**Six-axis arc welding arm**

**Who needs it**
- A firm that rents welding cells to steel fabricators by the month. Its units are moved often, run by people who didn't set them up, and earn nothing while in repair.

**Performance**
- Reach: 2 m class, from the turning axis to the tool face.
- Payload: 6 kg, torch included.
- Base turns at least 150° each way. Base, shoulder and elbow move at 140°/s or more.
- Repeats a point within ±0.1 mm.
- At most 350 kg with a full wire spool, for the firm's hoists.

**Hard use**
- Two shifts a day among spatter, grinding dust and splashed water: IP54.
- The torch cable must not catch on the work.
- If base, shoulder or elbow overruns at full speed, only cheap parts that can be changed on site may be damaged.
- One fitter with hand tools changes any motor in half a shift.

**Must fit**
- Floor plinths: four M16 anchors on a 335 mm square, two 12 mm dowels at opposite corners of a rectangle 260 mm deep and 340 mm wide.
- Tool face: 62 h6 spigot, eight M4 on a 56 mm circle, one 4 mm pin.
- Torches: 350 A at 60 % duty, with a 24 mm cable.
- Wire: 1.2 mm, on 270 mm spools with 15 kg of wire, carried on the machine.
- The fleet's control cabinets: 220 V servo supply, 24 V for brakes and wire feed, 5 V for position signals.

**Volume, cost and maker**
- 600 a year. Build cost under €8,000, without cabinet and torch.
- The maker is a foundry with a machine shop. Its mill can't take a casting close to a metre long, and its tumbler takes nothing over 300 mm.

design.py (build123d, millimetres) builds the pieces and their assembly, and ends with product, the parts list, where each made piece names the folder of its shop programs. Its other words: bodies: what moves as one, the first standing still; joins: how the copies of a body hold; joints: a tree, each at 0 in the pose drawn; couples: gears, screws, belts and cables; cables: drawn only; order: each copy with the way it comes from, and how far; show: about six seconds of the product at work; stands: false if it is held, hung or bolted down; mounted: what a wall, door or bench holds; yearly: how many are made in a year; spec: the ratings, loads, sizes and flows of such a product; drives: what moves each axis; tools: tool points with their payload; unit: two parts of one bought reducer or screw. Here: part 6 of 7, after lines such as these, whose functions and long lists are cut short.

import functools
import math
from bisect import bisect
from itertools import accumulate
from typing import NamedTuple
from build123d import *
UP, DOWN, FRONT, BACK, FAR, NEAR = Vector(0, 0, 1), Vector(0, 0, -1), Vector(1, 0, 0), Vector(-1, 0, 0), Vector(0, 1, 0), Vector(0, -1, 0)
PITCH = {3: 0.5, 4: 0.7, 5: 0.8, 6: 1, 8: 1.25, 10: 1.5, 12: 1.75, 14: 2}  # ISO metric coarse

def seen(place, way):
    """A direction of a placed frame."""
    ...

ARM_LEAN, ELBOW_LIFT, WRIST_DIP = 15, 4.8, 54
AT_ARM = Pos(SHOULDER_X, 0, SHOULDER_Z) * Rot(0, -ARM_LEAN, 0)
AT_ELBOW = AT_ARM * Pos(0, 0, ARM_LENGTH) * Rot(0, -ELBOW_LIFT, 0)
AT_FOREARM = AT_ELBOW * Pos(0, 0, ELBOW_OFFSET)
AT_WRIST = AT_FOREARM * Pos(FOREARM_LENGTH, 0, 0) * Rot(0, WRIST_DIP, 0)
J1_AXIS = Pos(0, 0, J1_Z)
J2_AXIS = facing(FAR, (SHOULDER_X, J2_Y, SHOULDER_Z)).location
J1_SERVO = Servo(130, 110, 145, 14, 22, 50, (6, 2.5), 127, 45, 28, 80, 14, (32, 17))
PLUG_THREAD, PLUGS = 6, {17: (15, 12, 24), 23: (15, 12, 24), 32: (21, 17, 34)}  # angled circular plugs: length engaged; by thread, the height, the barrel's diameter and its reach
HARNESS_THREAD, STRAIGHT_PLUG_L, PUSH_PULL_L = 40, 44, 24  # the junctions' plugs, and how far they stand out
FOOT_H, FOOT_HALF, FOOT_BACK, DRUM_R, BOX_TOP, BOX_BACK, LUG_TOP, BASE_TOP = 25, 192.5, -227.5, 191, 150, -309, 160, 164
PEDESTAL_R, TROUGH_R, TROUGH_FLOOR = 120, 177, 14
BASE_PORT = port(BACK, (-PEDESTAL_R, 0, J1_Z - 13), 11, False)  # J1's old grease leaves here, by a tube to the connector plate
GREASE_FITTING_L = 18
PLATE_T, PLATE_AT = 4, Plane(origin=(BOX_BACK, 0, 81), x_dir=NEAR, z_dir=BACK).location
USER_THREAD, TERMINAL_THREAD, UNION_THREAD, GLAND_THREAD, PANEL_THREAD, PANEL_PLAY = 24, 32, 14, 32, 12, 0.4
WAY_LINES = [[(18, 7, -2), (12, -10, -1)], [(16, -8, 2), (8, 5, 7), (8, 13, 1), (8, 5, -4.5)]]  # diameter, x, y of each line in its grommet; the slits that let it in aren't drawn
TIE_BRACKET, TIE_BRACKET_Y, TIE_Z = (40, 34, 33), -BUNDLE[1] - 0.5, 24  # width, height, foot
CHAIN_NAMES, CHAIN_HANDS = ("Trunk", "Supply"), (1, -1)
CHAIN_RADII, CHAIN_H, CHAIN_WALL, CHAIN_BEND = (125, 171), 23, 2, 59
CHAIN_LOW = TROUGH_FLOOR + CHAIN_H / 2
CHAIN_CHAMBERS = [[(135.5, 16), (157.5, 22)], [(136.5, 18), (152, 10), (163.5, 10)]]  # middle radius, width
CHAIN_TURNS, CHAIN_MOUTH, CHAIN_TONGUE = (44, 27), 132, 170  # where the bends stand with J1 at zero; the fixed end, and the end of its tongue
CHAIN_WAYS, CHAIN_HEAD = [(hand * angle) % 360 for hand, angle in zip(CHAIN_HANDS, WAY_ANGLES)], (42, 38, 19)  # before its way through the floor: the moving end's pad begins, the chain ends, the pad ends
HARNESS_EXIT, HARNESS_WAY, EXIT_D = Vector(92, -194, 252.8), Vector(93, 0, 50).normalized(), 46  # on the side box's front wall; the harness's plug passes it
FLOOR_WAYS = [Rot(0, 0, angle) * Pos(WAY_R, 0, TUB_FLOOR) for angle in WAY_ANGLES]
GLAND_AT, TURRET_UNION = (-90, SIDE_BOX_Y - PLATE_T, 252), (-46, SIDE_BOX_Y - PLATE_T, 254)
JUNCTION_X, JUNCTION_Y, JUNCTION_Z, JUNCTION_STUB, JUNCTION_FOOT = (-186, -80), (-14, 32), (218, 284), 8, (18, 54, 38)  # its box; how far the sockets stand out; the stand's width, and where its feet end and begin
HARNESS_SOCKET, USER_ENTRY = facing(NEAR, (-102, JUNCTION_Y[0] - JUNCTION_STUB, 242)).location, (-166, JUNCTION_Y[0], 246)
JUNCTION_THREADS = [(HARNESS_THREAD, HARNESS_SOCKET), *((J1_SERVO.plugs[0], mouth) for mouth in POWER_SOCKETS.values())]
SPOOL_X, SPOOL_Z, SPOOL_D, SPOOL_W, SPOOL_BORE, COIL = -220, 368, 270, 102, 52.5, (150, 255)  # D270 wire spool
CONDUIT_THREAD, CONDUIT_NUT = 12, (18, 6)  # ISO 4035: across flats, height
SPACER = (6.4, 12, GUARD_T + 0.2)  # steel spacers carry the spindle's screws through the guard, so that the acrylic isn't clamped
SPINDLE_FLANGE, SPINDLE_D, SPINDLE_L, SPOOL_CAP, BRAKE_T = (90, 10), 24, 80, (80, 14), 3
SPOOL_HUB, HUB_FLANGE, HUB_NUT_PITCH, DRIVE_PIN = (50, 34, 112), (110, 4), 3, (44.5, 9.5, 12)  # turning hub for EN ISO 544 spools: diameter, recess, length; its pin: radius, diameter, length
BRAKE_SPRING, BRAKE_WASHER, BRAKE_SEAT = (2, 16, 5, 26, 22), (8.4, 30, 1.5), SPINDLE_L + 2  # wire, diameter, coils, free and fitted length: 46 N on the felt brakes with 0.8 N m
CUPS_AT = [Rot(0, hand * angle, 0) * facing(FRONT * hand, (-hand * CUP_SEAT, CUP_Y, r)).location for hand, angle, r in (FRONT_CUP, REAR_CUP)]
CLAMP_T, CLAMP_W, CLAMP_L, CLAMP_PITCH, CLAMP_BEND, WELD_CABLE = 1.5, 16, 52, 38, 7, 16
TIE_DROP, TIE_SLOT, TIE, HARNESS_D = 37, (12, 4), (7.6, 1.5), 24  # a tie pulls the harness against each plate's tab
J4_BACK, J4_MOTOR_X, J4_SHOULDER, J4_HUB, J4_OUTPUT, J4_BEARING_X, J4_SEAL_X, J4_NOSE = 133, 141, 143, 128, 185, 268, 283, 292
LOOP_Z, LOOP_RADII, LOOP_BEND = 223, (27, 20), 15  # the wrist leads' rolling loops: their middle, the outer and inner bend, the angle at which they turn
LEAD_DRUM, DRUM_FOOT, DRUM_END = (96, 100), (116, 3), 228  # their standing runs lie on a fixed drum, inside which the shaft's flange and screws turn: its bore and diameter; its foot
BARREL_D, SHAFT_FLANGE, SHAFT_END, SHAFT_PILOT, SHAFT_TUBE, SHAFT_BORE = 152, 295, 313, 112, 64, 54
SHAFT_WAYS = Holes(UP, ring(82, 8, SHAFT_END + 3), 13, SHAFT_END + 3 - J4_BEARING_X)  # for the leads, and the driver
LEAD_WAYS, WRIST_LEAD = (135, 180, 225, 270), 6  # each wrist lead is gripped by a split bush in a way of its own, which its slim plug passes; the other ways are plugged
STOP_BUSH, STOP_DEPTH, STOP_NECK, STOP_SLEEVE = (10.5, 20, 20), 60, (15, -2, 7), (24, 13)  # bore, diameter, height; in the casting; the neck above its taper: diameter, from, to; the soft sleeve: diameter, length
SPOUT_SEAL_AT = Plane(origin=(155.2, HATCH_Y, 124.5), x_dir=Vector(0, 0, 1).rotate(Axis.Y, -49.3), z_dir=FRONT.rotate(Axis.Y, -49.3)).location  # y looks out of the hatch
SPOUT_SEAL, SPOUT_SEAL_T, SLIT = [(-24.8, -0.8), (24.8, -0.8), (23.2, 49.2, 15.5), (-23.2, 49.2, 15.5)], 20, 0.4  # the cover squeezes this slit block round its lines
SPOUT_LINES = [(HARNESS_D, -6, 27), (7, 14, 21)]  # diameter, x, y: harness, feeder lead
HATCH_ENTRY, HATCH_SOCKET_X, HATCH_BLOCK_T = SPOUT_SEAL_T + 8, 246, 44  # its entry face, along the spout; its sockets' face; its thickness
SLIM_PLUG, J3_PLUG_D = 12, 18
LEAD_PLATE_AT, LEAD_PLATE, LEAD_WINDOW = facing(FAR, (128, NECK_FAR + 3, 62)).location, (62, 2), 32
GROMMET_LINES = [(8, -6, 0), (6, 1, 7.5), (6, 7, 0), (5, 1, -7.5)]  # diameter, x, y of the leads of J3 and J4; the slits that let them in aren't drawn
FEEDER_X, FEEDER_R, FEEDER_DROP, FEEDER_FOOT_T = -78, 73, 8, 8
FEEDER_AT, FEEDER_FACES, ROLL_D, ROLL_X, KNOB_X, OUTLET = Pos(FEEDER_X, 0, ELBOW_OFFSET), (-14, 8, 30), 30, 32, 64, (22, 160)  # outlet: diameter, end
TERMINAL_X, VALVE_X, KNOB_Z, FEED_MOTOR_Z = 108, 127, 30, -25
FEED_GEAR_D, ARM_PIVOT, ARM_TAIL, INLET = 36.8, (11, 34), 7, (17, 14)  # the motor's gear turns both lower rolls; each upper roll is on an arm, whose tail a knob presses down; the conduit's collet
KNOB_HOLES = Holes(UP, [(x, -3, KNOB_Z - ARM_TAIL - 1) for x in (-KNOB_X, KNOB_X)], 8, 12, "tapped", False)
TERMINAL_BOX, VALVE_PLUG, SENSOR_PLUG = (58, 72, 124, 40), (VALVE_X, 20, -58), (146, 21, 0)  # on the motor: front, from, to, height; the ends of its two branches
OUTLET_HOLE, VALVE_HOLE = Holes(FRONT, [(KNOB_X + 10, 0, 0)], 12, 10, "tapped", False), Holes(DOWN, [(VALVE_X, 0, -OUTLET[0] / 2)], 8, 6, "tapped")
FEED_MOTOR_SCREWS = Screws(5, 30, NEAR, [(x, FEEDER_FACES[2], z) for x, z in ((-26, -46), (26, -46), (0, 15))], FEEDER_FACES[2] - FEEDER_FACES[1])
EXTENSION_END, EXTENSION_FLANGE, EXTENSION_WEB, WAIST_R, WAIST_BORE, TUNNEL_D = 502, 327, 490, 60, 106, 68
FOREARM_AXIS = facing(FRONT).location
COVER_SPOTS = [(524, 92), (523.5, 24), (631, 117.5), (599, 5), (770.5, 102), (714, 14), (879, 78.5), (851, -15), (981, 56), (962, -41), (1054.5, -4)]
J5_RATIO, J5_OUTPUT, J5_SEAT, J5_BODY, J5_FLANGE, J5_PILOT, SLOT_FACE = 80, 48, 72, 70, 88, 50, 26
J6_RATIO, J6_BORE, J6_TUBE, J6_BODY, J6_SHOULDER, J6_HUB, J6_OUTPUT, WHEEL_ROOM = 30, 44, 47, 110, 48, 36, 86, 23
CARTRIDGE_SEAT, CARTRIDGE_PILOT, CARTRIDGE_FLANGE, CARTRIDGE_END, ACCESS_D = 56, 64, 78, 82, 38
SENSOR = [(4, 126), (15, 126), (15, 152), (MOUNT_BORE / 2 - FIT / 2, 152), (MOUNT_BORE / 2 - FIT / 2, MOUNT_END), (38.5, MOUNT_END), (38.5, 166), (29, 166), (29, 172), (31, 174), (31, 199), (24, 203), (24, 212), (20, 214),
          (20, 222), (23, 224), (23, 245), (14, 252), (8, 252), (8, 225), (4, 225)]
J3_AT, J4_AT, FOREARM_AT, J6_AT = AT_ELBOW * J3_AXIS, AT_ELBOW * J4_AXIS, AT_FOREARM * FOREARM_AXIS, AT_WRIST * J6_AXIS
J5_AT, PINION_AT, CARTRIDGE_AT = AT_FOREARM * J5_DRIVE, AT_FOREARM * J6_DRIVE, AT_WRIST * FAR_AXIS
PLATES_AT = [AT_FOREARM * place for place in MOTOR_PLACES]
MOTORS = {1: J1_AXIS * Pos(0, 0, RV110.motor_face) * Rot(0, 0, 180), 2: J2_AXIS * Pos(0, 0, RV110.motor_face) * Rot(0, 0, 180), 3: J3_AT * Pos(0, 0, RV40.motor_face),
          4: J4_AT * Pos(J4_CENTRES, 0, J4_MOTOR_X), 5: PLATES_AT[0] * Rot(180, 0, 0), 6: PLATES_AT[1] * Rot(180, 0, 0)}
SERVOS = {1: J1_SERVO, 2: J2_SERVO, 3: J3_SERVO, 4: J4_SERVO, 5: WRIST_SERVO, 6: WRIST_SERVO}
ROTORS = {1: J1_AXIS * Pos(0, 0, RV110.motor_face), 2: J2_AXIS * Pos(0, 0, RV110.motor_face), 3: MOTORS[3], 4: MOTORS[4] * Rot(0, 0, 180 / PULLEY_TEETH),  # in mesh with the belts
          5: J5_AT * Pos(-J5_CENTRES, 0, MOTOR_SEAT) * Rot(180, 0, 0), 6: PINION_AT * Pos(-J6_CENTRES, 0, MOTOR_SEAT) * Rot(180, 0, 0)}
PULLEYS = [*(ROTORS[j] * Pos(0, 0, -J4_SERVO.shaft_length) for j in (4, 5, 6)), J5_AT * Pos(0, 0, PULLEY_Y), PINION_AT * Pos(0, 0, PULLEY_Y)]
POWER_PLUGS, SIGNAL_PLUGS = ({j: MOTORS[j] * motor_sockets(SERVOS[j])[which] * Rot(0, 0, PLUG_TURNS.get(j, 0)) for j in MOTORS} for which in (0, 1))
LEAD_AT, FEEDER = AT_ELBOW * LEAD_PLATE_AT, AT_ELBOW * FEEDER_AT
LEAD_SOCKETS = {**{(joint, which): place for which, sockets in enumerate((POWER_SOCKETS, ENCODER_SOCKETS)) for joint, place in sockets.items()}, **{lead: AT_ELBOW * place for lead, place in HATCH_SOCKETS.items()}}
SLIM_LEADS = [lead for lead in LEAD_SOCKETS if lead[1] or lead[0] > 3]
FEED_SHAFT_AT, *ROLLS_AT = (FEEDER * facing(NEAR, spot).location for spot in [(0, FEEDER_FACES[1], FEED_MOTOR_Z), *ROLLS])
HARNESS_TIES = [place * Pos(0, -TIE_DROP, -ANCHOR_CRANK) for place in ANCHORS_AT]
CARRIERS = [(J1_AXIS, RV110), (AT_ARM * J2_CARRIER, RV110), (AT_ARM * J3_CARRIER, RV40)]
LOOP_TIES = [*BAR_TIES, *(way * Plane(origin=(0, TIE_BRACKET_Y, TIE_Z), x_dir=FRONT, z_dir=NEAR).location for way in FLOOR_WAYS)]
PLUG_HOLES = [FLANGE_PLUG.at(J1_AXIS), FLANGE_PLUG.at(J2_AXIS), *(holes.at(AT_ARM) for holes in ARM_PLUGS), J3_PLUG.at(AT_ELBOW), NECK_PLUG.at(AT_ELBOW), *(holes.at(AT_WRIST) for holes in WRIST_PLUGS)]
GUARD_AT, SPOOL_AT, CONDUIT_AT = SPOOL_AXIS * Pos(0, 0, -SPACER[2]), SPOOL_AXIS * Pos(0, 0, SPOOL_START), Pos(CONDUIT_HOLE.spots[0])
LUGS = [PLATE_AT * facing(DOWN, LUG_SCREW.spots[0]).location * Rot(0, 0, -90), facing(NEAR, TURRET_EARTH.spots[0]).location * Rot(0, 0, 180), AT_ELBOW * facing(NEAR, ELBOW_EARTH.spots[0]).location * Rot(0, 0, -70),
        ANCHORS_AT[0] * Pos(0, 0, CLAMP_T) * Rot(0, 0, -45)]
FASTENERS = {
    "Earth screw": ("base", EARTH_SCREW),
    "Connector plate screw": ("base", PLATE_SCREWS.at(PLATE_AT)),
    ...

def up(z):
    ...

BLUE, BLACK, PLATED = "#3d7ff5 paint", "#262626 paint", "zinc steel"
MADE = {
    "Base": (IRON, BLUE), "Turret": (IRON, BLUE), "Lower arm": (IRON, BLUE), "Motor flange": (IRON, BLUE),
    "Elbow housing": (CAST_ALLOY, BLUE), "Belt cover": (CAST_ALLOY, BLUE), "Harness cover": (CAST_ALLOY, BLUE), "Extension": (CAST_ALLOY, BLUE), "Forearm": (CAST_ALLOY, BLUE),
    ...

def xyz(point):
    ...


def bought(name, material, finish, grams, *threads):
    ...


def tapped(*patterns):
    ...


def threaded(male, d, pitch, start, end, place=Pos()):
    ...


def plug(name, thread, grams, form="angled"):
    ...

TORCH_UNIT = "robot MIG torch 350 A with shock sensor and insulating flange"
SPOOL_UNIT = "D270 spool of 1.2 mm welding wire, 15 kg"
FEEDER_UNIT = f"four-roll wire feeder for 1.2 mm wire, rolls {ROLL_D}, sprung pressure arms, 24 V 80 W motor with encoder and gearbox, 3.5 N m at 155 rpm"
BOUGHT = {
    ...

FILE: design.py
    "Spool hub": bought(f"spool hub {SPOOL_HUB[0]} with drive pin for EN ISO 544 spools, bore {SPINDLE_D}", "PA6-GF30", "black plastic", 245, threaded(True, SPOOL_HUB[0], HUB_NUT_PITCH, SPOOL_W - 6, SPOOL_HUB[2])),
    "Spool cap": bought(f"spool hub nut {SPOOL_HUB[0]} x {HUB_NUT_PITCH}", "PA6-GF30", "black plastic", 65, threaded(False, SPOOL_HUB[0], HUB_NUT_PITCH, 0, SPOOL_HUB[2] - SPOOL_W + 1)),
    "Brake washer": bought("large washer {} x {} x {}".format(*BRAKE_WASHER), "steel", PLATED, 7.6), "Spacer": bought("spacer sleeve {} x {} x {}".format(*SPACER), "steel", PLATED, 2.7),
    "Turret junction": bought("potted harness junction with keyed sockets: one M40, two M32 50 A, two push-pull", "PA6", "black plastic", 520, *(threaded(True, thread, 1, -PLUG_THREAD, 0, mouth) for thread, mouth in JUNCTION_THREADS)),
    "Elbow junction": bought("potted harness junction with eight keyed push-pull sockets, 30 A and 9 A", "PA6", "black plastic", 230),
    "Harness plug": plug("hybrid, power 30 A and signals", HARNESS_THREAD, 210, "straight"), "Straight power plug": plug("power and brake, 50 A", J1_SERVO.plugs[0], 120, "straight"),
    **{name: bought(f"push-pull plug {d} across with cable collet, keyed, 8 contacts, {amperes} A", "brass", "nickel", grams) for name, d, amperes, grams in (("Push-pull plug", SLIM_PLUG, 9, 14), ("J3 push-pull plug", J3_PLUG_D, 30, 36))},
    **{name: {**bought("cable tie {} x {}, 200 long".format(*TIE), "PA6", "black plastic", 2.5), "flexible": True} for name in ("Harness tie", "Loop tie")},
    "Conduit fitting": bought("insulating wire conduit end fitting M12", "PA6-GF30", "black plastic", 16, threaded(True, CONDUIT_THREAD, PITCH[CONDUIT_THREAD], 0, -14)),
    "Conduit nut": bought("thin hexagon nut ISO 4035 M12", "steel", PLATED, 8.5, threaded(False, CONDUIT_THREAD, PITCH[CONDUIT_THREAD], 0, CONDUIT_NUT[1])),
    "Spool": bought(SPOOL_UNIT, "PS", "#33201f plastic", 700), "Wire coil": bought(SPOOL_UNIT, "steel", "copper", 15000),
    "Feeder housing": bought(FEEDER_UNIT, "aluminium", "aluminium", 1370, tapped(KNOB_HOLES, OUTLET_HOLE)), **{name: bought(FEEDER_UNIT, "steel", "steel", 70) for name in ("Feed roll", "Pressure roll")}, "Feed shaft": bought(FEEDER_UNIT, "steel", "steel", 75),
    "Inlet arm": bought(FEEDER_UNIT, "aluminium", "aluminium", 25), "Outlet arm": bought(FEEDER_UNIT, "aluminium", "aluminium", 25),
    "Pressure knob": bought(FEEDER_UNIT, "PA6", "black plastic", 24, threaded(True, KNOB_HOLES.d, PITCH[KNOB_HOLES.d], 0, -10)), "Feeder motor": bought(FEEDER_UNIT, "steel", BLACK, 2600, tapped(FEED_MOTOR_SCREWS.tapped())),
    "Feeder outlet": bought("torch connection with current lug, 400 A, and two insulated signal contacts", "brass", "brass", 280, threaded(True, OUTLET_HOLE.d, PITCH[OUTLET_HOLE.d], KNOB_X + 10, KNOB_X + 2, FOREARM_AXIS), tapped(VALVE_HOLE)),
    "Gas valve": bought("shielding gas solenoid valve 24 V 4 W", "brass", BLACK, 110, threaded(True, VALVE_HOLE.d, PITCH[VALVE_HOLE.d], -OUTLET[0] / 2, -5, Pos(VALVE_X, 0, 0))),
    "Shock sensor": bought(TORCH_UNIT, "aluminium", BLACK, 750), "Torch neck": bought(TORCH_UNIT, "brass", "chrome", 320), "Nozzle": bought(TORCH_UNIT, "copper", "copper", 110),
}


def copies(name, *numbers):
    """The copies of a piece by their numbers, or all of a set of screws."""
    return [f"{name}-{n}" for n in numbers or range(1, len(FASTENERS[name][1].spots) + 1)]


def one(*names):
    return [f"{name}-1" for name in names]


def motor(prefix, n=1):
    return [f"{prefix} {part}-{n}" for part in ("stator", "brake", "encoder")]


def wave(joint):
    inputs = {4: copies("J4 input bearing", 1, 2), 6: one("J6 rear bearing", "J6 front bearing")}
    return one(*(f"J{joint} {part}" for part in ("reducer case", "output bearing", "reducer output", "wave generator"))) + inputs.get(joint, [])


FEEDER_CASE = [*one("Feeder housing", "Feeder motor", "Inlet arm", "Outlet arm"), *copies("Pressure knob", 1, 2)]
ROLL_COPIES = [f"{name}-{n}" for n in (1, 2) for name in ("Feed roll", "Pressure roll")]
FEEDER_COPIES = [*FEEDER_CASE, *one("Feeder outlet", "Gas valve"), *copies("Insulating bush", 1, 2, 3, 4)]
SHIM_RINGS = [copies("Shim ring", *range(first + 1, first + len(COVER_SPOTS) + 1)) for first in (0, len(COVER_SPOTS))]
TURRET_PLUGS, ELBOW_PLUGS = copies("Push-pull plug", 1, 2), [*copies("Push-pull plug", *range(3, len(SLIM_LEADS) + 1)), "J3 push-pull plug-1"]
BODIES = {
    "base": one("Base", "Large reducer carrier"),
    "turret": [*one("Turret", "Side plate", "Cable gland", "Turret lid", "Spool bracket", "Guard disc", "Guard band", "Spindle", "Spool brake", "Brake spring", "Turret junction", "Conduit fitting", "Conduit nut",
                    "Trunk chain upper run", "Supply chain upper run", "Trunk grommet", "Supply grommet", "Harness grommet"), "Anchor plate-3", "Harness tie-3", *copies("Spacer", 1, 2, 3), *copies("Brake washer", 1, 2),
               "Harness plug-1", *copies("Straight power plug", 1, 2), *TURRET_PLUGS, "Lock nut-2", "Gas union-4", "Union nut-4", "Earth lug-2", "Lug washer-2", *motor("J1"), *motor("J2"), *copies("Large main bearing", 1, 2, 3, 4), *copies("Screw plug", 1, 2), *copies("Loop tie", 3, 4),
               *(copy for name in ("Large reducer case", "Large O-ring", "Motor flange", "Flange O-ring", "Gear seal", "Large power plug", "Encoder plug", "Tie bracket") for copy in copies(name, 1, 2))],
    "spool": one("Spool", "Wire coil", "Spool hub", "Spool cap"),
    "J1 rotor": ["J1 rotor-1", "Large input gear-1", "Bonded seal-1"],
    "J2 rotor": ["J2 rotor-1", "Large input gear-2", "Bonded seal-2"],
    "lower arm": [*one("Lower arm", "J3 reducer carrier"), *copies("Crush cup", 1, 2), *copies("Cup pad", 1, 2), "Large reducer carrier-2", "Earth lug-4", "Lug washer-4", *copies("Cable clamp", 1, 2), *copies("Anchor plate", 1, 2), *copies("Harness tie", 1, 2), *copies("Screw plug", 3, 4),
                  *copies("Centre O-ring", 2, 3), *copies("Crank O-ring", 2, 3)],
    "elbow": [*one("Elbow housing", "J3 reducer case", "J3 O-ring", "J4 reducer case", "J4 output bearing", "J4 O-ring", "J4 belt", "J4 bearing outer ring", "J4 seal", "Belt cover", "Guide sleeve", "Lead drum", "Harness cover", "Elbow junction",
                   "Lead plate", "Grommet", "Feeder bracket", "Feeder shelf", "Insulating plate", "Small power plug", "Pilot O-ring", "Spout seal", "Nut plate", "J4 input bearing"), *FEEDER_COPIES, *motor("J3"), *motor("J4"), *copies("J3 main bearing", 1, 2),
              *(copy for name in ("Buffer", "Stop bush", "Entry plug", "Cover dowel") for copy in copies(name, 1, 2)), *copies("Encoder plug", 3, 4), *copies("Screw plug", 5, 6), "J3 power plug-1", "Earth lug-3", "Lug washer-3", *ELBOW_PLUGS],
    "feed": one("Feed shaft"),
    **{f"roll {n}": [copy] for n, copy in enumerate(ROLL_COPIES, 1)},
    "J3 rotor": one("J3 rotor", "J3 input gear"),
    "J4 rotor": one("J4 rotor", "Pulley", "Set screw"),
    "J4 input": one("J4 wave generator", "Large pulley"),
    "forearm": [*one("Forearm", "Forearm shaft", "Extension", "J4 reducer output", "J4 bearing inner ring", "Near cover", "Far cover", "Under guard", "J5 belt", "J6 belt", "J5 reducer case", "J5 output bearing", "J5 O-ring",
                     "Fork bearing outer ring", "Fork circlip", "Sleeve O-ring"), *motor("Wrist", 1), *motor("Wrist", 2), *copies("Small power plug", 2, 3), *copies("Encoder plug", 5, 6), *SHIM_RINGS[0], *SHIM_RINGS[1], "Dowel-3", "J4 input bearing-2",
                *(copy for name in ("Blanking plug", "Lead bush", "Way plug") for copy in copies(name, 1, 2, 3, 4)), *(copy for name in ("Window plate", "Dowel", "Cover gasket", "Motor plate") for copy in copies(name, 1, 2))],
    "J5 rotor": ["Wrist rotor-1", "Pulley-2", "Set screw-2"],
    "J6 rotor": ["Wrist rotor-2", "Pulley-3", "Set screw-3"],
    "J5 input": ["J5 wave generator-1", "Pulley-4", "Set screw-4"],
    "wrist": [*one("Wrist housing", "J5 reducer output", "Sealing cap", "Pinion cartridge", "Pinion shim", "Fork bearing inner ring", "Pinion seal", "J6 reducer case", "J6 output bearing", "J6 rear bearing", "J6 O-ring", "Tube seal", "Nose plate", "Nose seal"),
              *copies("Pinion bearing outer ring", 1, 2), "Cartridge O-ring-1", "Pilot O-ring-2", *copies("Screw plug", 7, 8)],
    "J6 pinion": [*one("Bevel pinion", "Wave washer", "Pinion circlip", "Pinion key"), *copies("Pinion bearing inner ring", 1, 2), "Pulley-5", "Set screw-5"],
    "J6 input": one("J6 wave generator", "Wheel shim", "Bevel wheel"),
    "flange": one("Tool flange", "J6 reducer output", "J6 front bearing", "Tool pin", "Torch mount", "Shock sensor", "Torch neck", "Nozzle"),
}


def hinge(name, on, moves, place, way=UP, **more):
    return {"name": name, "type": "hinge", "on": on, "moves": moves, "at": xyz(place.position), "axis": xyz(seen(place, way)), **more}


def put(names, place=Pos(), way=UP, travel=30):
    """A step of the assembly: what comes, and from which side of its frame."""
    return {"put": names if isinstance(names, list) else [names], "from": xyz(seen(place, way)), "travel": travel}


def thread_in(names, place, *moves):
    """A step with several moves, from the place outward."""
    return {"put": names, "path": [xyz(seen(place, move)) for move in moves]}


def screw(*names):
    return [put(copies(name), way=FASTENERS[name][1].way, travel=FASTENERS[name][1].length + 2) for name in names]


def group(name, first, *steps):
    return {"group": name, "steps": [{"put": first if isinstance(first, list) else [first]}, *steps]}


def plugs(joint):
    power = f"Large power plug-{joint}" if joint < 3 else f"Small power plug-{joint - 3}" if joint > 3 else "J3 power plug-1"
    return thread_in([power, f"Encoder plug-{joint}"], AT_FOREARM, FRONT * (PLUG_THREAD + 1), DOWN * 150) if joint > 4 else put([power, f"Encoder plug-{joint}"], MOTORS[joint], FRONT, PLUG_THREAD + 1)


def screw_plug(n):
    return put(f"Screw plug-{n}", way=PLUG_HOLES[n - 1].way, travel=10)


def face_rings(n):
    return put([f"Centre O-ring-{n}", f"Crank O-ring-{n}"], CARRIERS[n - 1][0], DOWN, 5)


def stop(n):
    return [group(f"stop {n}", f"Stop bush-{n}", put(f"Buffer-{n}", way=NEAR)), put(f"@stop {n}", way=NEAR, travel=STOP_DEPTH + 5)]


def large_reducer(n, axis):
    unit = [f"Large reducer case-{n}", f"Large reducer carrier-{n}", *copies("Large main bearing", 2 * n - 1, 2 * n)]
    return [group(f"J{n} flange", f"Motor flange-{n}", put(f"Flange O-ring-{n}", axis), put(f"Gear seal-{n}", axis, UP, 20), screw_plug(n)), put(f"@J{n} flange", axis, DOWN, 60), *screw(f"J{n} flange screw"),
            group(f"J{n} reducer", unit, put(f"Large O-ring-{n}", axis), face_rings(n)), put(f"@J{n} reducer", axis, DOWN, 40), *screw(f"J{n} case screw")]


def geared_motor(joint, gear, seal):
    """J1's motor is lowered beside J2's hub, and the screw under that hub is driven with a long extension."""
    return [group(f"J{joint} motor", [*motor(f"J{joint}"), f"J{joint} rotor-1"], put(gear, MOTORS[joint], DOWN, 50), put(seal, MOTORS[joint], DOWN, 100), *screw(f"J{joint} gear screw")),
            thread_in(["@J1 motor"], Pos(), UP * 95, FAR * 10, UP * 350) if joint == 1 else put(f"@J{joint} motor", MOTORS[joint], UP, 100), *screw(f"J{joint} motor screw"), plugs(joint)]


def pulley(n, way):
    return [put(f"Pulley-{n}", PULLEYS[n - 1], way, 14), put(f"Set screw-{n}", PULLEYS[n - 1], FAR, 14)]


def wrist_motor(n):
    joint, place = n + 4, PLATES_AT[n - 1]
    return [group(f"J{joint} motor", [*motor("Wrist", n), f"Wrist rotor-{n}"], put(f"Motor plate-{n}", place), *screw(f"J{joint} motor screw"), *pulley(n + 1, DOWN)),
            put(f"@J{joint} motor", place, UP, 140), wound(f"J{joint} belt-1"), *screw(f"J{joint} plate screw"), plugs(joint)]


def wound(name):
    return {"put": [name], "in_place": "wound"}  # an endless belt is slipped over its pulleys while the motor stands slack in its slots


def earth(n, name):
    return [put(f"Earth lug-{n}", LUGS[n - 1], UP, 10), put(f"Lug washer-{n}", LUGS[n - 1], UP, 10), *screw(name)]


def tied(*names):
    return [{"put": [name], "in_place": "tied"} for name in names]


ORDER = [
    {"put": one("Base")}, put(copies("Floor plug", 1, 2, 3), way=DOWN, travel=12), put("Grease fitting-1", way=BACK, travel=10), put("Earth washer-1"), *screw("Earth screw"),

    put("J1 stop pin-1", travel=95), put("J1 buffer-1"), put("V-ring-1"),
    *(put(one(f"{name} chain lower run", f"{name} chain upper run"), travel=160) for name in CHAIN_NAMES), *screw("Chain foot screw"),
    group("turret", "Turret-1", *large_reducer(1, J1_AXIS), *large_reducer(2, J2_AXIS),
          put(one("Trunk grommet", "Supply grommet"), travel=15), put(copies("Tie bracket", 1, 2)), *screw("Tie bracket screw"),
          *earth(2, "Turret earth screw"), put("Anchor plate-3", way=NEAR, travel=110), *screw("Box anchor screw"), put("Harness grommet-1", way=HARNESS_WAY, travel=20)),
    put("@turret", travel=80), *screw("J1 carrier screw", "Chain head screw"), put("Turret junction-1", travel=100), *screw("Turret junction screw"),
    *geared_motor(1, "Large input gear-1", "Bonded seal-1"), *geared_motor(2, "Large input gear-2", "Bonded seal-2"),
    group("lower arm", "Lower arm-1", *(put(name, AT_ARM * place, UP, travel) for n, place, bolt in zip((1, 2), CUPS_AT, one("Crush cup screw", "Rear cup screw"))
                                       for name, travel in ((f"Crush cup-{n}", 30), (bolt, 55), (f"Cup pad-{n}", 30)))),
    put("@lower arm", way=NEAR, travel=60), *screw("J2 carrier screw"), screw_plug(3),

    group("elbow", "Elbow housing-1",
          group("J3 reducer", [*one("J3 reducer case", "J3 reducer carrier"), *copies("J3 main bearing", 1, 2)], put("J3 O-ring-1", J3_AT), face_rings(3)), put("@J3 reducer", J3_AT, DOWN), *screw("J3 case screw"),
          *stop(1), *stop(2), *screw("J3 buffer screw"), screw_plug(5), screw_plug(6), *geared_motor(3, "J3 input gear-1", "Pilot O-ring-1"),
          group("J4 reducer", wave(4), put("J4 O-ring-1", J4_AT, UP, 40)), put("@J4 reducer", J4_AT, DOWN, 105), *screw("J4 case screw"),
          put("Lead drum-1", J4_AT, UP, 120), put(copies("Drum screw"), J4_AT, UP, 125),
          group("J4 shaft", "Forearm shaft-1", put("J4 seal-1", J4_AT, DOWN, 110), put(one("J4 bearing outer ring", "J4 bearing inner ring"), J4_AT, DOWN, 100), put("Sleeve O-ring-1", J4_AT, DOWN, 6), put("Dowel-3", J4_AT, UP, 10)),
          put("@J4 shaft", J4_AT, UP, 120), *screw("J4 output screw"),  # a split ring behind the flange pushes the seal home
          put([*copies("Lead bush", 1, 2, 3, 4), *copies("Way plug", 1, 2, 3, 4)], J4_AT, UP, 50),
          group("J4 motor", [*motor("J4"), "J4 rotor-1"], *pulley(1, DOWN)), put("@J4 motor", J4_AT), put("Nut plate-1", J4_AT, DOWN),
          put("Large pulley-1", J4_AT, DOWN), *screw("J4 pulley screw"), wound("J4 belt-1"), *screw("J4 motor screw"), plugs(4),
          put(copies("Cover dowel", 1, 2), J4_AT, DOWN, 10), put("Belt cover-1", J4_AT, DOWN), *screw("Belt cover screw"), put("Guide sleeve-1", J4_AT, DOWN, 120), *screw("Sleeve screw"),
          group("lead plate", "Lead plate-1", put("Grommet-1", LEAD_AT, UP, 6)), put("@lead plate", LEAD_AT), *screw("Lead plate screw")),
    put("@elbow", way=FAR), *screw("J3 carrier screw"), screw_plug(4),
    put("Extension-1", AT_FOREARM, FRONT), put(copies("Extension screw"), AT_FOREARM, FRONT, EXTENSION_END - SHAFT_END + 20),

    group("forearm", "Forearm-1", put(copies("Dowel", 1, 2), AT_FOREARM, BACK, 10),
          put(copies("Blanking plug", 1, 2), way=FAR, travel=8), put(copies("Blanking plug", 3, 4), way=NEAR, travel=8),
          group("wrist", "Wrist housing-1", put("Tube seal-1", J6_AT, UP, 75),
                group("J6 reducer", wave(6), put("J6 O-ring-1", J6_AT, DOWN), put("Wheel shim-1", J6_AT, DOWN), put("Bevel wheel-1", J6_AT, DOWN), *screw("Bevel wheel screw")), put("@J6 reducer", J6_AT, UP, 75), *screw("J6 case screw"),
                put("Tool flange-1", J6_AT, UP, 80), *screw("Tool flange screw"), put("Pilot O-ring-2", J6_AT), put("Nose plate-1", J6_AT), *screw("Nose screw"), put("Nose seal-1", J6_AT), screw_plug(7), screw_plug(8), *screw("Test screw")),
          put("@wrist", AT_FOREARM, FRONT, 130),
          group("J5 reducer", wave(5), put("J5 O-ring-1", J5_AT, DOWN)), put("@J5 reducer", J5_AT, UP, 40), *screw("J5 case screw", "J5 output screw"), put("Sealing cap-1", PINION_AT, UP, 65),
          group("pinion", "Pinion cartridge-1", put("Pinion shim-1", PINION_AT, DOWN), put("Cartridge O-ring-1", PINION_AT, DOWN), put(["Pinion bearing outer ring-1", "Pinion bearing inner ring-1"], PINION_AT, DOWN), put(["Pinion bearing outer ring-2", "Pinion bearing inner ring-2"], PINION_AT),
                put("Bevel pinion-1", PINION_AT, DOWN, 50), put("Wave washer-1", PINION_AT), put("Pinion circlip-1", PINION_AT), put("Pinion seal-1", PINION_AT), put("Pinion key-1", PINION_AT, FRONT)),
          put("@pinion", PINION_AT, UP, 55), *screw("Cartridge screw"), put(one("Fork bearing outer ring", "Fork bearing inner ring"), PINION_AT), put("Fork circlip-1", PINION_AT),
          *pulley(4, UP), *pulley(5, UP)),
    put("@forearm", AT_FOREARM, FRONT), *screw("Forearm screw"), *wrist_motor(1), *wrist_motor(2),
    thread_in(one("Under guard"), AT_FOREARM, DOWN * 20, FRONT * 30, DOWN * 130), *screw("Under guard screw"),
    put("Cover gasket-1", way=NEAR), put(SHIM_RINGS[0], way=NEAR), put("Near cover-1", way=NEAR), *screw("Near cover screw"),
    put("Cover gasket-2", way=FAR), put(SHIM_RINGS[1], way=FAR), put("Far cover-1", way=FAR), *screw("Far cover screw"),
    put("Window plate-1", way=NEAR), *screw("Near window screw"), put("Window plate-2", way=FAR), *screw("Far window screw"),
    put("Elbow junction-1", way=NEAR), *screw("Elbow junction screw"), put(ELBOW_PLUGS, AT_ELBOW, BACK, 12), *earth(3, "Elbow earth screw"), put("Spout seal-1", way=NEAR),
    group("harness cover", "Harness cover-1", put(copies("Entry plug", 1, 2), AT_ELBOW, BACK, 8)), put("@harness cover", way=NEAR, travel=55), *screw("Harness cover screw"),
    put([*copies("Anchor plate", 1, 2), *copies("Cable clamp", 1, 2)], way=NEAR, travel=35), *screw("Clamp screw"), *earth(4, "Arm earth screw"), *tied(*copies("Harness tie", 1, 2, 3), *copies("Loop tie", 3, 4)),

    group("side plate", "Side plate-1", put(["Cable gland-1", "Gas union-4"], way=NEAR), put(["Lock nut-2", "Union nut-4"], way=FAR)), put("@side plate", way=NEAR), *screw("Side plate screw"),
    thread_in(one("Harness plug"), Pos(), NEAR * (PLUG_THREAD + 1), BACK * 10, UP * 220), thread_in(TURRET_PLUGS, Pos(), FAR * 20, UP * 220),
    thread_in(copies("Straight power plug", 1, 2), Pos(), FAR * (PLUG_THREAD + 1), UP * 200), put("Turret lid-1"), *screw("Lid screw"),
    group("connector plate", "Connector plate-1", put(one("Socket housing", "Socket insert"), PLATE_AT), put(one("Signal housing", "Signal insert"), PLATE_AT), *screw("Socket screw"),
          put([*one("User socket", "Welding terminal"), *copies("Gas union", 1, 2, 3)], PLATE_AT), put([*one("User socket nut", "Lock nut"), *copies("Union nut", 1, 2, 3)], PLATE_AT, DOWN), put("Union plug-1", PLATE_AT),
          *earth(1, "Earth lug screw"), put("Tie bar-1", PLATE_AT, DOWN), *screw("Tie bar screw"), *tied(*copies("Loop tie", 1, 2))),
    put("@connector plate", PLATE_AT), *screw("Connector plate screw"),
    group("battery", "Battery cover-1", put(copies("Standoff", 1, 2, 3, 4), PLATE_AT), put("Battery board-1", PLATE_AT, DOWN), *screw("Board screw")),
    put("Battery gasket-1", PLATE_AT), put("@battery", PLATE_AT, UP, 40), *screw("Battery cover screw"),

    group("feeder bracket", "Feeder bracket-1", put("Feeder shelf-1", AT_ELBOW)), put("@feeder bracket", AT_ELBOW, BACK, 140), *screw("Feeder bracket screw"),
    group("feeder", [*FEEDER_CASE, "Feed shaft-1", *ROLL_COPIES], *screw("Feeder motor screw"),
          put("Feeder outlet-1", FEEDER, FRONT), put("Gas valve-1", FEEDER, DOWN), put(copies("Insulating bush", 1, 2, 3, 4), FEEDER, UP, 12)),
    put("Insulating plate-1", AT_ELBOW), put("@feeder", AT_ELBOW), *screw("Feeder screw"),
    put("Spool bracket-1", way=FAR), *screw("Spool bracket screw"), put("Conduit fitting-1"), put("Conduit nut-1", way=DOWN, travel=12),
    group("guard", "Guard disc-1", put("Guard band-1", way=FAR)), put("@guard", way=FAR), put(copies("Spacer", 1, 2, 3), way=FAR), put("Spindle-1", way=FAR), *screw("Spindle screw"),
    *(put(copy, way=FAR, travel=SPOOL_HUB[2]) for copy in ("Spool brake-1", "Spool hub-1", "Brake washer-1", "Brake spring-1", "Brake washer-2")), *screw("Spool cap screw"),
    put(one("Spool", "Wire coil"), way=FAR, travel=SPOOL_HUB[2] + 2), put("Spool cap-1", way=FAR),
    group("torch mount", "Torch mount-1", put("Tool pin-1", J6_AT, DOWN)), put("@torch mount", J6_AT), *screw("Mount screw"), put(one("Shock sensor", "Torch neck", "Nozzle"), J6_AT, UP, 40), *screw("Sensor screw"),
]


def cable(d, first, last, *legs, finish="black rubber"):
    """A cable that sets out along first and arrives along last, through legs of (body, frame, points). An Axis among the points sets its way there too."""
    marks = [(body, frame, p) for body, frame, points in legs for p in points]
    spots = [(frame * Pos(p.position if isinstance(p, Axis) else p)).position for _, frame, p in marks]
    runs = [b - a for a, b in zip(spots, spots[1:])]
    ways = [seen(legs[0][1], first), *(a / a.length ** 2 + b / b.length ** 2 for a, b in zip(runs, runs[1:])), seen(legs[-1][1], last)]
    return {"d": d, "finish": finish, "through": [[body, xyz(spot), xyz(seen(frame, p.direction) if isinstance(p, Axis) else way.normalized())] for (body, frame, p), spot, way in zip(marks, spots, ways)]}


def round_z(r, angle, z, along=0):
    """A point on a cylinder about z; along goes on from the angle, in mm."""
    return Vector(r, 0, z).rotate(Axis.Z, angle + math.degrees(along / r))


def u_turn(bend, along):
    """A point of a rolling loop, so far along it from the start of its bend: how far ahead of the bend's middle it lies, and how far to its side."""
    turned = min(max(along / bend, 0), math.pi)
    return bend * math.sin(turned) - abs(along - bend * turned), -bend * math.cos(turned)


def traced(curve, start, end, steps):
    """Points of a curve, each with its way; the last is left out."""
    return [Axis(curve(along), curve(along + 0.01) - curve(along - 0.01)) for k in range(steps) for along in [start + (end - start) * k / steps]]


def chain_line(n, line, chamber, lift, in_tie, before, after):
    """A line through the far (n 0) or near chain: from its tie on the base by the points before, along its chamber, lift above the middle, and by the points after to its grommet and tie on the turret."""
    (r, _), hand, turn, bend, (_, x, y) = CHAIN_CHAMBERS[n][chamber], CHAIN_HANDS[n], CHAIN_TURNS[n], CHAIN_BEND - lift, WAY_LINES[n][line]
    runs = [r * math.radians(end - turn) for end in (CHAIN_MOUTH, CHAIN_WAYS[n] - CHAIN_HEAD[1])]

    def loop(along):
        ahead, aside = u_turn(bend, along)
        return round_z(r, hand * turn, CHAIN_LOW + CHAIN_BEND + aside, -hand * (r * math.asin(ahead / r) if ahead > 0 else ahead))

    lower, upper = traced(loop, -runs[0], 0, 4) + traced(loop, 0, math.pi * bend, 6), traced(loop, math.pi * bend, math.pi * bend + runs[1] * 5 / 4, 5)
    return (("base", LOOP_TIES[n], [Axis((in_tie, 0, TIE_BRACKET_Y - lift), FAR * hand)]), ("base", WORLD, before + lower), ("turret", WORLD, upper + after),
            ("turret", FLOOR_WAYS[n], [(x, y, -1.5)]), ("turret", LOOP_TIES[n + 2], [Axis((in_tie, 0, TIE_BRACKET_Y + lift), FAR)]))


def lead(d, joint, which, *legs):
    """A motor's power (0) or encoder (1) lead, from its plug on the junction to the barrel of its plug on the motor."""
    (top, _, reach), tail = PLUGS[SERVOS[joint].plugs[which]], STRAIGHT_PLUG_L if joint < 3 and not which else PUSH_PULL_L
    return cable(d, UP, BACK, (legs[0][0], LEAD_SOCKETS[joint, which], [(0, 0, tail)]), *legs, (legs[-1][0], (POWER_PLUGS, SIGNAL_PLUGS)[which][joint], [(reach, 0, top / 2)]))


def earth_lead(body, lug, frame, first, *points):
    return cable(3, first, BACK, (body, frame, points), (body, lug, [(17, 0, 2.6)]), finish="green and yellow plastic")


def through_spout(line, *stations):
    """A line's way through the spout's seal, and on to the elbow's junction."""
    return "elbow", AT_ELBOW * SPOUT_SEAL_AT, [(*SPOUT_LINES[line][1:], z) for z in stations]


def elbow_lead(joint, which, inside, outside):
    """From the elbow's junction past the drum and down the neck, and out through the grommet."""
    d, x, y = GROMMET_LINES[2 * (joint - 3) + which]
    return lead(d, joint, which, ("elbow", AT_ELBOW, inside), ("elbow", LEAD_AT, [(x, y, LEAD_PLATE[1] + 1.5)]), ("elbow", AT_ELBOW, outside))


def wrist_lead(joint, which, way, inward, *onward):
    """From its plug the lead goes inward, on to the drum; a loop that rolls round it takes up J4's travel; then the lead goes through its bush in the shaft."""
    r, bend, in_way = WRIST_LOOPS[which], LOOP_RADII[joint - 5], SHAFT_WAYS.spots[0].X
    rise = J4_BEARING_X + 3 - LOOP_Z - bend
    run = r * math.radians(way - LOOP_BEND) - rise  # from the loop's bend to where the lead turns forward

    def loop(along):
        ahead, aside = u_turn(bend, along)
        return round_z(r, LOOP_BEND, LOOP_Z + aside, -ahead)

    def rising(along):
        ahead, aside = u_turn(rise, along)
        return round_z(in_way + (r - in_way) * math.sin(min((rise * math.pi / 2 - along) / 90, 1) * math.pi / 2) ** 2, way, J4_BEARING_X + 3 + aside, ahead - rise)

    fixed = traced(loop, -r * math.pi / 2, 0, 3) + traced(loop, 0, math.pi * bend, 6)
    turning = traced(loop, math.pi * bend, math.pi * bend + run - 50, round(run / 45)) + traced(rising, -40, 0, 2) + traced(rising, 0, rise * math.pi / 2, 3)
    turning += [Axis(round_z(in_way, way, station), UP) for station in (J4_BEARING_X + 3, SHAFT_END + 3)]
    return lead(WRIST_LEAD, joint, which, ("elbow", AT_ELBOW, inward), ("elbow", J4_AT, fixed), ("forearm", FOREARM_AT, turning), ("forearm", AT_FOREARM, list(onward)))


WORLD, TORCH_CABLE, GAS_BLUE = Pos(), 24, "#2f6fd0 plastic"
TIED = [[(place * Pos(0, way * step, -HARNESS_D / 2)).position for step in (-6, 6)] for place, way in zip(HARNESS_TIES, (1, -1, -1))]  # where the harness lies on its three plates
# The harness is a braided sleeve round loose leads, the thickest 8 across; its free loop over J3 bends them on seven diameters at the range's lower end
SLEEVED = [("turret", WORLD, [(-25, -178, 242), *TIED[2], (50, -187, 240), HARNESS_EXIT - HARNESS_WAY * 8, HARNESS_EXIT, (145, -217, 300), (157, -247, 390)]),  # the gas hose shares the harness's sleeve on this run
           ("lower arm", AT_ARM, [(-13, -248, -17), (-24, -221, 47)]), ("lower arm", WORLD, TIED[0]), ("lower arm", AT_ARM, [(-19, -222, 250), (-18, -250, 430), (-10, -204, 582)]), ("lower arm", WORLD, TIED[1]),
           ("lower arm", AT_ARM, [(-6, -215, 724), (14, -241, 768)]), ("elbow", AT_ELBOW, [(60, -232, 42), (90, -188, 60)])]
INSIDE_PLATE, SPOUT_IN = BOX_BACK + PANEL_THREAD - PLATE_T, seen(SPOUT_SEAL_AT, UP)
WRIST_LOOPS = [LEAD_DRUM[1] / 2 + (WRIST_LEAD + 1) * layer for layer in (0.5, 1.5)]  # the radii at which the wrist's power and encoder leads roll
BOX_TERMINALS = [(TERMINAL_BOX[0], TERMINAL_BOX[1] + along, FEED_MOTOR_Z) for along in (42, 24, 10)]  # on the feeder's motor: its lead, and the branches to valve and sensor
# The conduit is long enough for the elbow's furthest place
CONDUIT = [(-318, 262, 590), (-304, 260, 655), (-289, 228, 759), (-299, 175, 804), (-330, 105, 818), (-381, 15, 809), (-454, -100, 776), (-514, -200, 756), (-546, -275, 764), (-560, -335, 800), (-557, -372, 848)]
CONDUIT_TOP = [(-536, -385, 929), (-506, -355, 1012), (-468, -290, 1099), (-423, -195, 1188), (-370, -85, 1280), (-317, -20, 1336)]

# Supply, all from the control cabinet, which has the breakers and fuses, through the sockets on the base:
#   six servo amplifiers on 220 V, by the power socket, power trunk, harness and each motor's power lead. Rated and peak current, and what bears it:
#     J1 11 A (33 A) and J2 16 A (48 A): 4 mm2, turret junction and motor plugs 50 A; in the socket J1 has one 40 A contact a phase, J2 two
#     J3 8 A (24 A): 2.5 mm2, one 40 A contact a phase, elbow junction and motor plug 30 A; J4 2.8 A (8.4 A), J5 and J6 1.6 A (4.8 A): 0.75 mm2, 10 A contacts, motor plugs 9 A
#   protective earth: a core of the power trunk, the harness and each power lead, with a lug on the connector plate, the turret, the lower arm and the elbow; the base has its own screw for the shop's earth
#   24 V 4 A brake rail with one relay output for each brake: a pair in each motor's power lead
#   5 V 1 A encoder rail with one RS-485 input for each encoder: signal socket, signal trunk, harness, each motor's encoder lead; the battery board holds 3.6 V on them when the rail is off
#   24 V 10 A feed rail, with a DC servo amplifier for the feeder motor, 3.3 A (6.7 A), and a relay output for the gas valve, 0.17 A: 16-contact socket, user cable, harness, feeder lead, the motor's terminal box.
#     Each of the motor's poles has two 5 A contacts and 1.5 mm2; its encoder has six contacts, to the amplifier's encoder input; valve and shock sensor have two each.
#     From the terminal box the valve lead goes to the solenoid, and the sensor lead to the outlet's two signal contacts, which the torch cable's two cores join to the shock sensor
#   350 A welding current at 60 % duty: brass terminal, 70 mm2 welding cable, feeder outlet, torch cable; it returns through the work, and feeder, conduit and torch are insulated from the arm
#   the stop buttons and the shock sensor go to the cabinet's two-channel stop board. Its contactors cut all seven amplifiers, the brake rail and the feed rail, and a further pair of its contacts opens the
#     welding source's enable line: the brakes close, the wire stands, the gas valve shuts and the arc goes out
CABLES = [
    cable(18, FRONT, UP, ("base", WORLD, [(BOX_BACK, 114, 72), (-292, 112, 72), (-252, 97, 70)]), *chain_line(0, 0, 1, 0, 7, [(-208, 94, 67), (-159, 91, 45), (-133, 99, 32)], [(-148, 55, 138), (-152, 44, 140), (-160, 9, 164)]),
          ("turret", WORLD, [(-161, 0, JUNCTION_Z[0])])),  # power trunk
    cable(12, FRONT, UP, ("base", WORLD, [(BOX_BACK, 66, 72)]), *chain_line(0, 1, 0, 0, -10, [(-187, 75, 60), (-154, 75, 46), (-119, 83, 31)], [(-128, 49, 137), (-134, 35, 139), (-140, 17, 149)]),
          ("turret", WORLD, [(-144, 0, JUNCTION_Z[0])])),  # signal trunk
    cable(4, FRONT, BACK, ("base", WORLD, [(BOX_BACK + 7, 6, 119), (-278, 18, 118), (-278, 42, 114), (BOX_BACK, 58, 112)])),  # battery lead, long enough for its cover to come off
    cable(8, FRONT, FRONT, ("base", WORLD, [(INSIDE_PLATE, -108, 117), (-254, -98, 115), (-206, -65, 105), (-186, -38, 99), (-170, -16, 95), (-PEDESTAL_R - GREASE_FITTING_L, 0, BASE_PORT.spots[0][2])]), finish="white plastic"),  # J1's grease drain
    earth_lead("base", LUGS[0], WORLD, FRONT, (BOX_BACK, 116, 116), (-297, 106, 116), (-301, 94, 114)),
    earth_lead("turret", LUGS[1], WORLD, NEAR, (-124, JUNCTION_Y[0], 222), (-116, -62, 219), (-90, -122, 219), (-56, -146, 216), (-4, -146, 216)),
    earth_lead("elbow", LUGS[2], AT_ELBOW, SPOUT_IN.rotate(Axis.Y, -90), (166, -82, 161), (161, -81, 171)),
    earth_lead("lower arm", LUGS[3], AT_ARM, Vector(1, -0.5, 1), (-10, -218, 92), (6, -238, 108), (6, -251, 128)),  # it branches from the harness
    cable(HARNESS_D, UP, UP, ("turret", HARNESS_SOCKET, [(0, 0, STRAIGHT_PLUG_L)]), ("turret", WORLD, [(-100, -103, 241), (-70, -158, 240)]), *SLEEVED,
          ("elbow", AT_ELBOW, [(122, -128, 82)]), through_spout(0, 0, SPOUT_SEAL_T, HATCH_ENTRY), finish="#3c3c38 plastic"),  # sleeved harness
    lead(12, 1, 0, ("turret", WORLD, [(-96, 117, 275), (-88, 131, 316), (-85, 109, 349), (-86, 79, 359)])),
    lead(6, 1, 1, ("turret", WORLD, [(-80, 92, 236), (-64, 120, 280), (-62, 114, 345), (-58, 68, 386)])),
    lead(12, 2, 0, ("turret", WORLD, [(-144, 117, 261), (-109, 145, 257), (-38, 148, 269), (41, 126, 341), (59, 119, 420)])),
    lead(6, 2, 1, ("turret", WORLD, [(-120, 98, 228), (-84, 146, 236), (-20, 160, 272), (62, 152, 345), (88, 155, 425)])),
    elbow_lead(3, 0, [(196, -99, 169), (187, -77, 167), (189, -53, 159), (190, -26, 135), (158, -10, 91), (126, 29, 63)], [(112, 82, 59), (105, 90, 54), (93, 96, 39)]),
    elbow_lead(3, 1, [(204, -79, 168), (197, -65, 165), (197, -49, 158), (199, -29, 126), (168, -8, 85), (134, 27, 57)], [(129, 106, 58), (103, 143, 55), (68, 139, 34)]),
    elbow_lead(4, 0, [(200, -100, 190), (195, -73, 178), (203, -50, 162), (206, -29, 137), (178, -4, 97), (143, 27, 69)], [(149, 101, 67), (209, 143, 102), (237, 154, 142)]),
    elbow_lead(4, 1, [(206, -81, 191), (198, -65, 182), (209, -41, 160), (209, -23, 138), (171, -1, 106), (136, 27, 78)], [(146, 103, 80), (227, 139, 104), (266, 152, 143)]),
    wrist_lead(5, 0, LEAD_WAYS[0], [(197, -101, 214), (186, -71, 213), (191, -44, 231), (192, -39, 236)], (410, -14, 34), (492, 2, 22), (524, 4, 23), (542, 5, 50), (550, 7, 85), (576, 6, 102), (617, 7, 113), (629, 7, 105)),
    wrist_lead(6, 0, LEAD_WAYS[1], [(203, -78, 219), (197, -66, 222), (196, -52, 229), (199, -37, 240)], (410, -32, 16), (492, -14, 19), (524, -16, 21), (543, -18, 50), (548, -16, 86), (572, -10, 105), (608, -8, 104),
               (672, -6, 106), (708, -6, 111), (722, -6, 101)),
    wrist_lead(6, 1, LEAD_WAYS[2], [(203, -78, 239), (199, -70, 238), (200, -49, 240), (204, -34, 247)], (410, -36, -12), (492, -24, 7), (524, -26, 11), (542, -33, 46), (549, -35, 84), (572, -35, 103), (610, -35, 108),
               (675, -35, 110), (704, -35, 113), (717, -35, 106)),
    wrist_lead(5, 1, LEAD_WAYS[3], [(198, -103, 239), (187, -68, 234), (190, -49, 239), (194, -34, 247)], (409, 24, -24), (492, 24, 7), (524, 26, 11), (542, 33, 46), (551, 35, 83), (575, 35, 100), (614, 35, 113), (627, 35, 105)),
    cable(WELD_CABLE, FRONT, NEAR, ("base", WORLD, [(INSIDE_PLATE, -74, 57), (-262, -79, 65)]), *chain_line(1, 0, 0, 0, -7, [(-191, -76, 61), (-158, -74, 46), (-125, -81, 32)], [(-92, -104, 139), (-104, -95, 141), (-122, -77, 155)]),
          ("turret", WORLD, [(-129, -72, 233), (-121, -91, 253), (-108, -122, 263), (-95, -165, 257), (-91, -194, 252), Vector(GLAND_AT) + FAR * PANEL_THREAD])),
    cable(WELD_CABLE, NEAR, FAR, ("turret", WORLD, [Vector(GLAND_AT) + FAR * PANEL_THREAD, Vector(GLAND_AT) + NEAR * 22, (-85, -282, 254), (-50, -319, 272), (20, -322, 310), (98, -300, 390)]),
          ("lower arm", AT_ARM, [(-24, -275, 20), (-19, -268, 140), (-16, -271.5, 211), (-16, -271.5, 227), (-15, -295, 310), (-14, -309, 400), (-12, -309, 482), (-9, -280.5, 548), (-9, -280.5, 564), (-6, -270, 650), (-2, -266, 760)]),
          ("elbow", AT_ELBOW, [(16, -228, 100), (27, -150, 157), (27, -70, 171), (FEEDER_X + TERMINAL_X - 4, -6, 171)])),
    cable(8, FRONT, NEAR, ("base", WORLD, [(INSIDE_PLATE, -132, 117), (-276, -126, 105), (-272, -122, 99), (-267, -115, 89)]), *chain_line(1, 2, 2, 0, 11.5, [(-193, -102, 74), (-165, -96, 67), (-128, -106, 31)], [(-101, -127, 137), (-117, -111, 134), (-142, -80, 150)]),
          ("turret", WORLD, [(-150, -79, 225), (-146, -93, 237), (-132, -111, 241), (-103, -131, 229), (-80, -158, 216), (-49, -199, 245), Vector(TURRET_UNION) + FAR * PANEL_THREAD]), finish=GAS_BLUE),  # air line
    cable(8, FRONT, BACK, ("base", WORLD, [(INSIDE_PLATE, -132, 83), (-291, -131, 82), (-244, -94, 65)]), *chain_line(1, 1, 1, -4.7, 5, [(-190, -88, 55), (-137, -93, 29), (-129, -96, 26)], [(-92, -122, 143), (-116, -102, 140), (-136, -81, 159)]),
          ("turret", WORLD, [(-143, -70, 229), (-143, -69, 243), (-131, -76, 269), (-112, -91, 275), (-101, -102, 271), (-88, -125, 256), (-66, -159, 243)]), *SLEEVED,
          ("elbow", AT_ELBOW, [(108, -135, 80), (108, -70, 101), (98, -29, 111), (81, -7, 119), (FEEDER_X + VALVE_X + 9, 0, 120)]), finish=GAS_BLUE),  # gas hose, in one length from its union to the valve
    cable(8, FRONT, FAR, ("base", WORLD, [(INSIDE_PLATE, -72, 113), (-289, -73, 111), (-243, -93, 75)]), *chain_line(1, 3, 1, 4.7, 5, [(-184, -81, 74), (-143, -87, 48), (-128, -94, 39)], [(-96, -120, 132), (-120, -100, 127), (-141, -74, 143)]),
          ("turret", WORLD, [(-151, -60, 231), (-161, -42, 244), USER_ENTRY])),  # user cable
    cable(7, DOWN, BACK, through_spout(1, HATCH_ENTRY, SPOUT_SEAL_T, 0), ("elbow", AT_ELBOW, [(118, -95, 114), (91, -70, 120), (80, -10, 138), (66, 60, 156), (30, 110, 170)]), ("elbow", FEEDER, BOX_TERMINALS[:1])),  # feeder lead
    cable(4, FRONT, NEAR, ("elbow", FEEDER, [BOX_TERMINALS[1], (96, 86, -36), (122, 54, -54), VALVE_PLUG])),  # valve lead
    cable(4, FRONT, NEAR, ("elbow", FEEDER, [BOX_TERMINALS[2], (104, 72, -16), (138, 50, -3), SENSOR_PLUG])),  # sensor lead
    # The torch cable is 1090 long. A straight wrist takes 1049, and J5 at 130 degrees 1076 with a bend of three diameters; the slack lies in a bow between the beams
    cable(TORCH_CABLE, FRONT, FRONT, ("elbow", AT_FOREARM, [(FEEDER_X + OUTLET[1], 0, 0), (280, 1, -1)]), ("forearm", AT_FOREARM, [(521, -5, 1), (598, -21, 7), (678, -27, 12), (755, -8, 17), (845, 28, 48), (913, 28, 56), (976, 9, 30)]),
          ("wrist", AT_WRIST, [(20, 0, 0)]), ("flange", AT_WRIST, [(SENSOR[0][1], 0, 0)])),
    cable(13, UP, FRONT, ("turret", WORLD, CONDUIT), ("elbow", WORLD, CONDUIT_TOP), ("elbow", FEEDER, [(-KNOB_X - 10 - INLET[1], 0, 0)]), finish="#1c2230 plastic"),  # wire conduit
    cable(1.2, (0.3, 0, 1), UP, ("turret", WORLD, [(-338, 262, 415), (-322, 262, 500), CONDUIT[0]]), finish="copper"),  # the welding wire
]

product = {
    "name": "Six-axis arc welding arm",
    "yearly": 600,
    "pieces": {**{name: {"folder": name.lower().replace(" ", "_"), "material": material, "finish": finish} for name, (material, finish) in MADE.items()}, **BOUGHT,
               **{name: {"bought": f"{s.standard} M{s.d}x{s.length}", "finish": "blackened steel"} for name, (_, s) in FASTENERS.items()}},
    "bodies": {body: members + [copy for name, (on, _) in FASTENERS.items() if on == body for copy in copies(name)] for body, members in BODIES.items()},
    # The connector, side, window and lead plates and the elbow's two covers are bedded in liquid gasket, which isn't drawn
    "joins": [["Feeder shelf-1", "Feeder bracket-1", "weld"], ["Guard band-1", "Guard disc-1", "glue"], ["Grommet-1", "Lead plate-1", "snap"], ["Harness grommet-1", "Turret-1", "snap"], *([f"Harness tie-{n}", f"Anchor plate-{n}", "tie"] for n in (1, 2, 3)),
              ["J1 stop pin-1", "Base-1", "press"], ["J1 buffer-1", "J1 stop pin-1", "press"], *([f"Cup pad-{n}", f"Crush cup-{n}", "press"] for n in (1, 2)), ["V-ring-1", "Base-1", "press"], ["Union plug-1", "Gas union-3", "press"],
              *([copy, "Base-1", "press"] for copy in copies("Floor plug", 1, 2, 3)), *([copy, "Turret-1", "press"] for copy in one("Trunk grommet", "Supply grommet")),
              *([copy, "Forearm shaft-1", "press"] for copy in ["Dowel-3", *copies("Lead bush", 1, 2, 3, 4), *copies("Way plug", 1, 2, 3, 4)]),
              *([copy, "Battery cover-1", "press"] for copy in copies("Standoff", 1, 2, 3, 4)), *([copy, "Forearm-1", "press"] for copy in copies("Dowel", 1, 2)), *([copy, "Elbow housing-1", "press"] for copy in copies("Cover dowel", 1, 2)),
              *([f"Gear seal-{n}", f"Motor flange-{n}", "press"] for n in (1, 2)), ["J4 seal-1", "Elbow housing-1", "press"], ["Pinion seal-1", "Pinion cartridge-1", "press"],
              ["Tube seal-1", "Wrist housing-1", "press"], ["Sealing cap-1", "Wrist housing-1", "press"], ["Nose seal-1", "Nose plate-1", "press"], ["Tool pin-1", "Torch mount-1", "press"],
              *([f"Buffer-{n}", f"Stop bush-{n}", "press"] for n in (1, 2)), *([copy, "Forearm-1", "press"] for copy in copies("Blanking plug", 1, 2, 3, 4)),
              *([f"Loop tie-{n}", sheet, "tie"] for n, sheet in enumerate(("Tie bar-1", "Tie bar-1", "Tie bracket-1", "Tie bracket-2"), 1)),
              *([copy, "Turret junction-1", "snap"] for copy in TURRET_PLUGS), *([copy, "Elbow junction-1", "snap"] for copy in ELBOW_PLUGS),
              ["J4 bearing inner ring-1", "Forearm shaft-1", "press"], ["Fork bearing inner ring-1", "Pinion cartridge-1", "press"],
              *([copy, "Pinion cartridge-1", "press"] for copy in copies("Pinion bearing outer ring", 1, 2))],

    # The controller keeps these ranges; J1, J2 and J3 have a stop behind each end
    "joints": [
        hinge("J1", "base", "turret", J1_AXIS, range=[-165, 165]),
        hinge("J2", "turret", "lower arm", J2_AXIS, DOWN, range=[-90 - ARM_LEAN, 85 - ARM_LEAN]),
        hinge("J3", "lower arm", "elbow", J3_AT, DOWN, range=[-80 - ELBOW_LIFT, 150 - ELBOW_LIFT]),
        hinge("J4", "elbow", "forearm", J4_AT * up(J4_OUTPUT), range=[-190, 190]),
        hinge("J5", "forearm", "wrist", J5_AT, range=[-110 + WRIST_DIP, 130 + WRIST_DIP]),
        hinge("J6", "wrist", "flange", J6_AT * up(J6_OUTPUT), range=[-210, 210]),
        *(hinge(f"J{j} rotor", on, f"J{j} rotor", ROTORS[j]) for j, on in zip(ROTORS, ("turret", "turret", "elbow", "elbow", "forearm", "forearm"))),
        hinge("J4 input", "elbow", "J4 input", J4_AT * up(J4_HUB)), hinge("J5 input", "forearm", "J5 input", J5_AT * up(J5_SEAT)),
        hinge("J6 pinion", "wrist", "J6 pinion", PINION_AT * up(CARTRIDGE_SEAT)), hinge("J6 input", "wrist", "J6 input", J6_AT * up(J6_SHOULDER)),
        hinge("spool", "turret", "spool", SPOOL_AT, holds_by=one("Spool brake", "Spool hub")),
        hinge("feed", "elbow", "feed", FEED_SHAFT_AT), *(hinge(f"roll {n}", "elbow", f"roll {n}", place) for n, place in enumerate(ROLLS_AT, 1)),
    ],
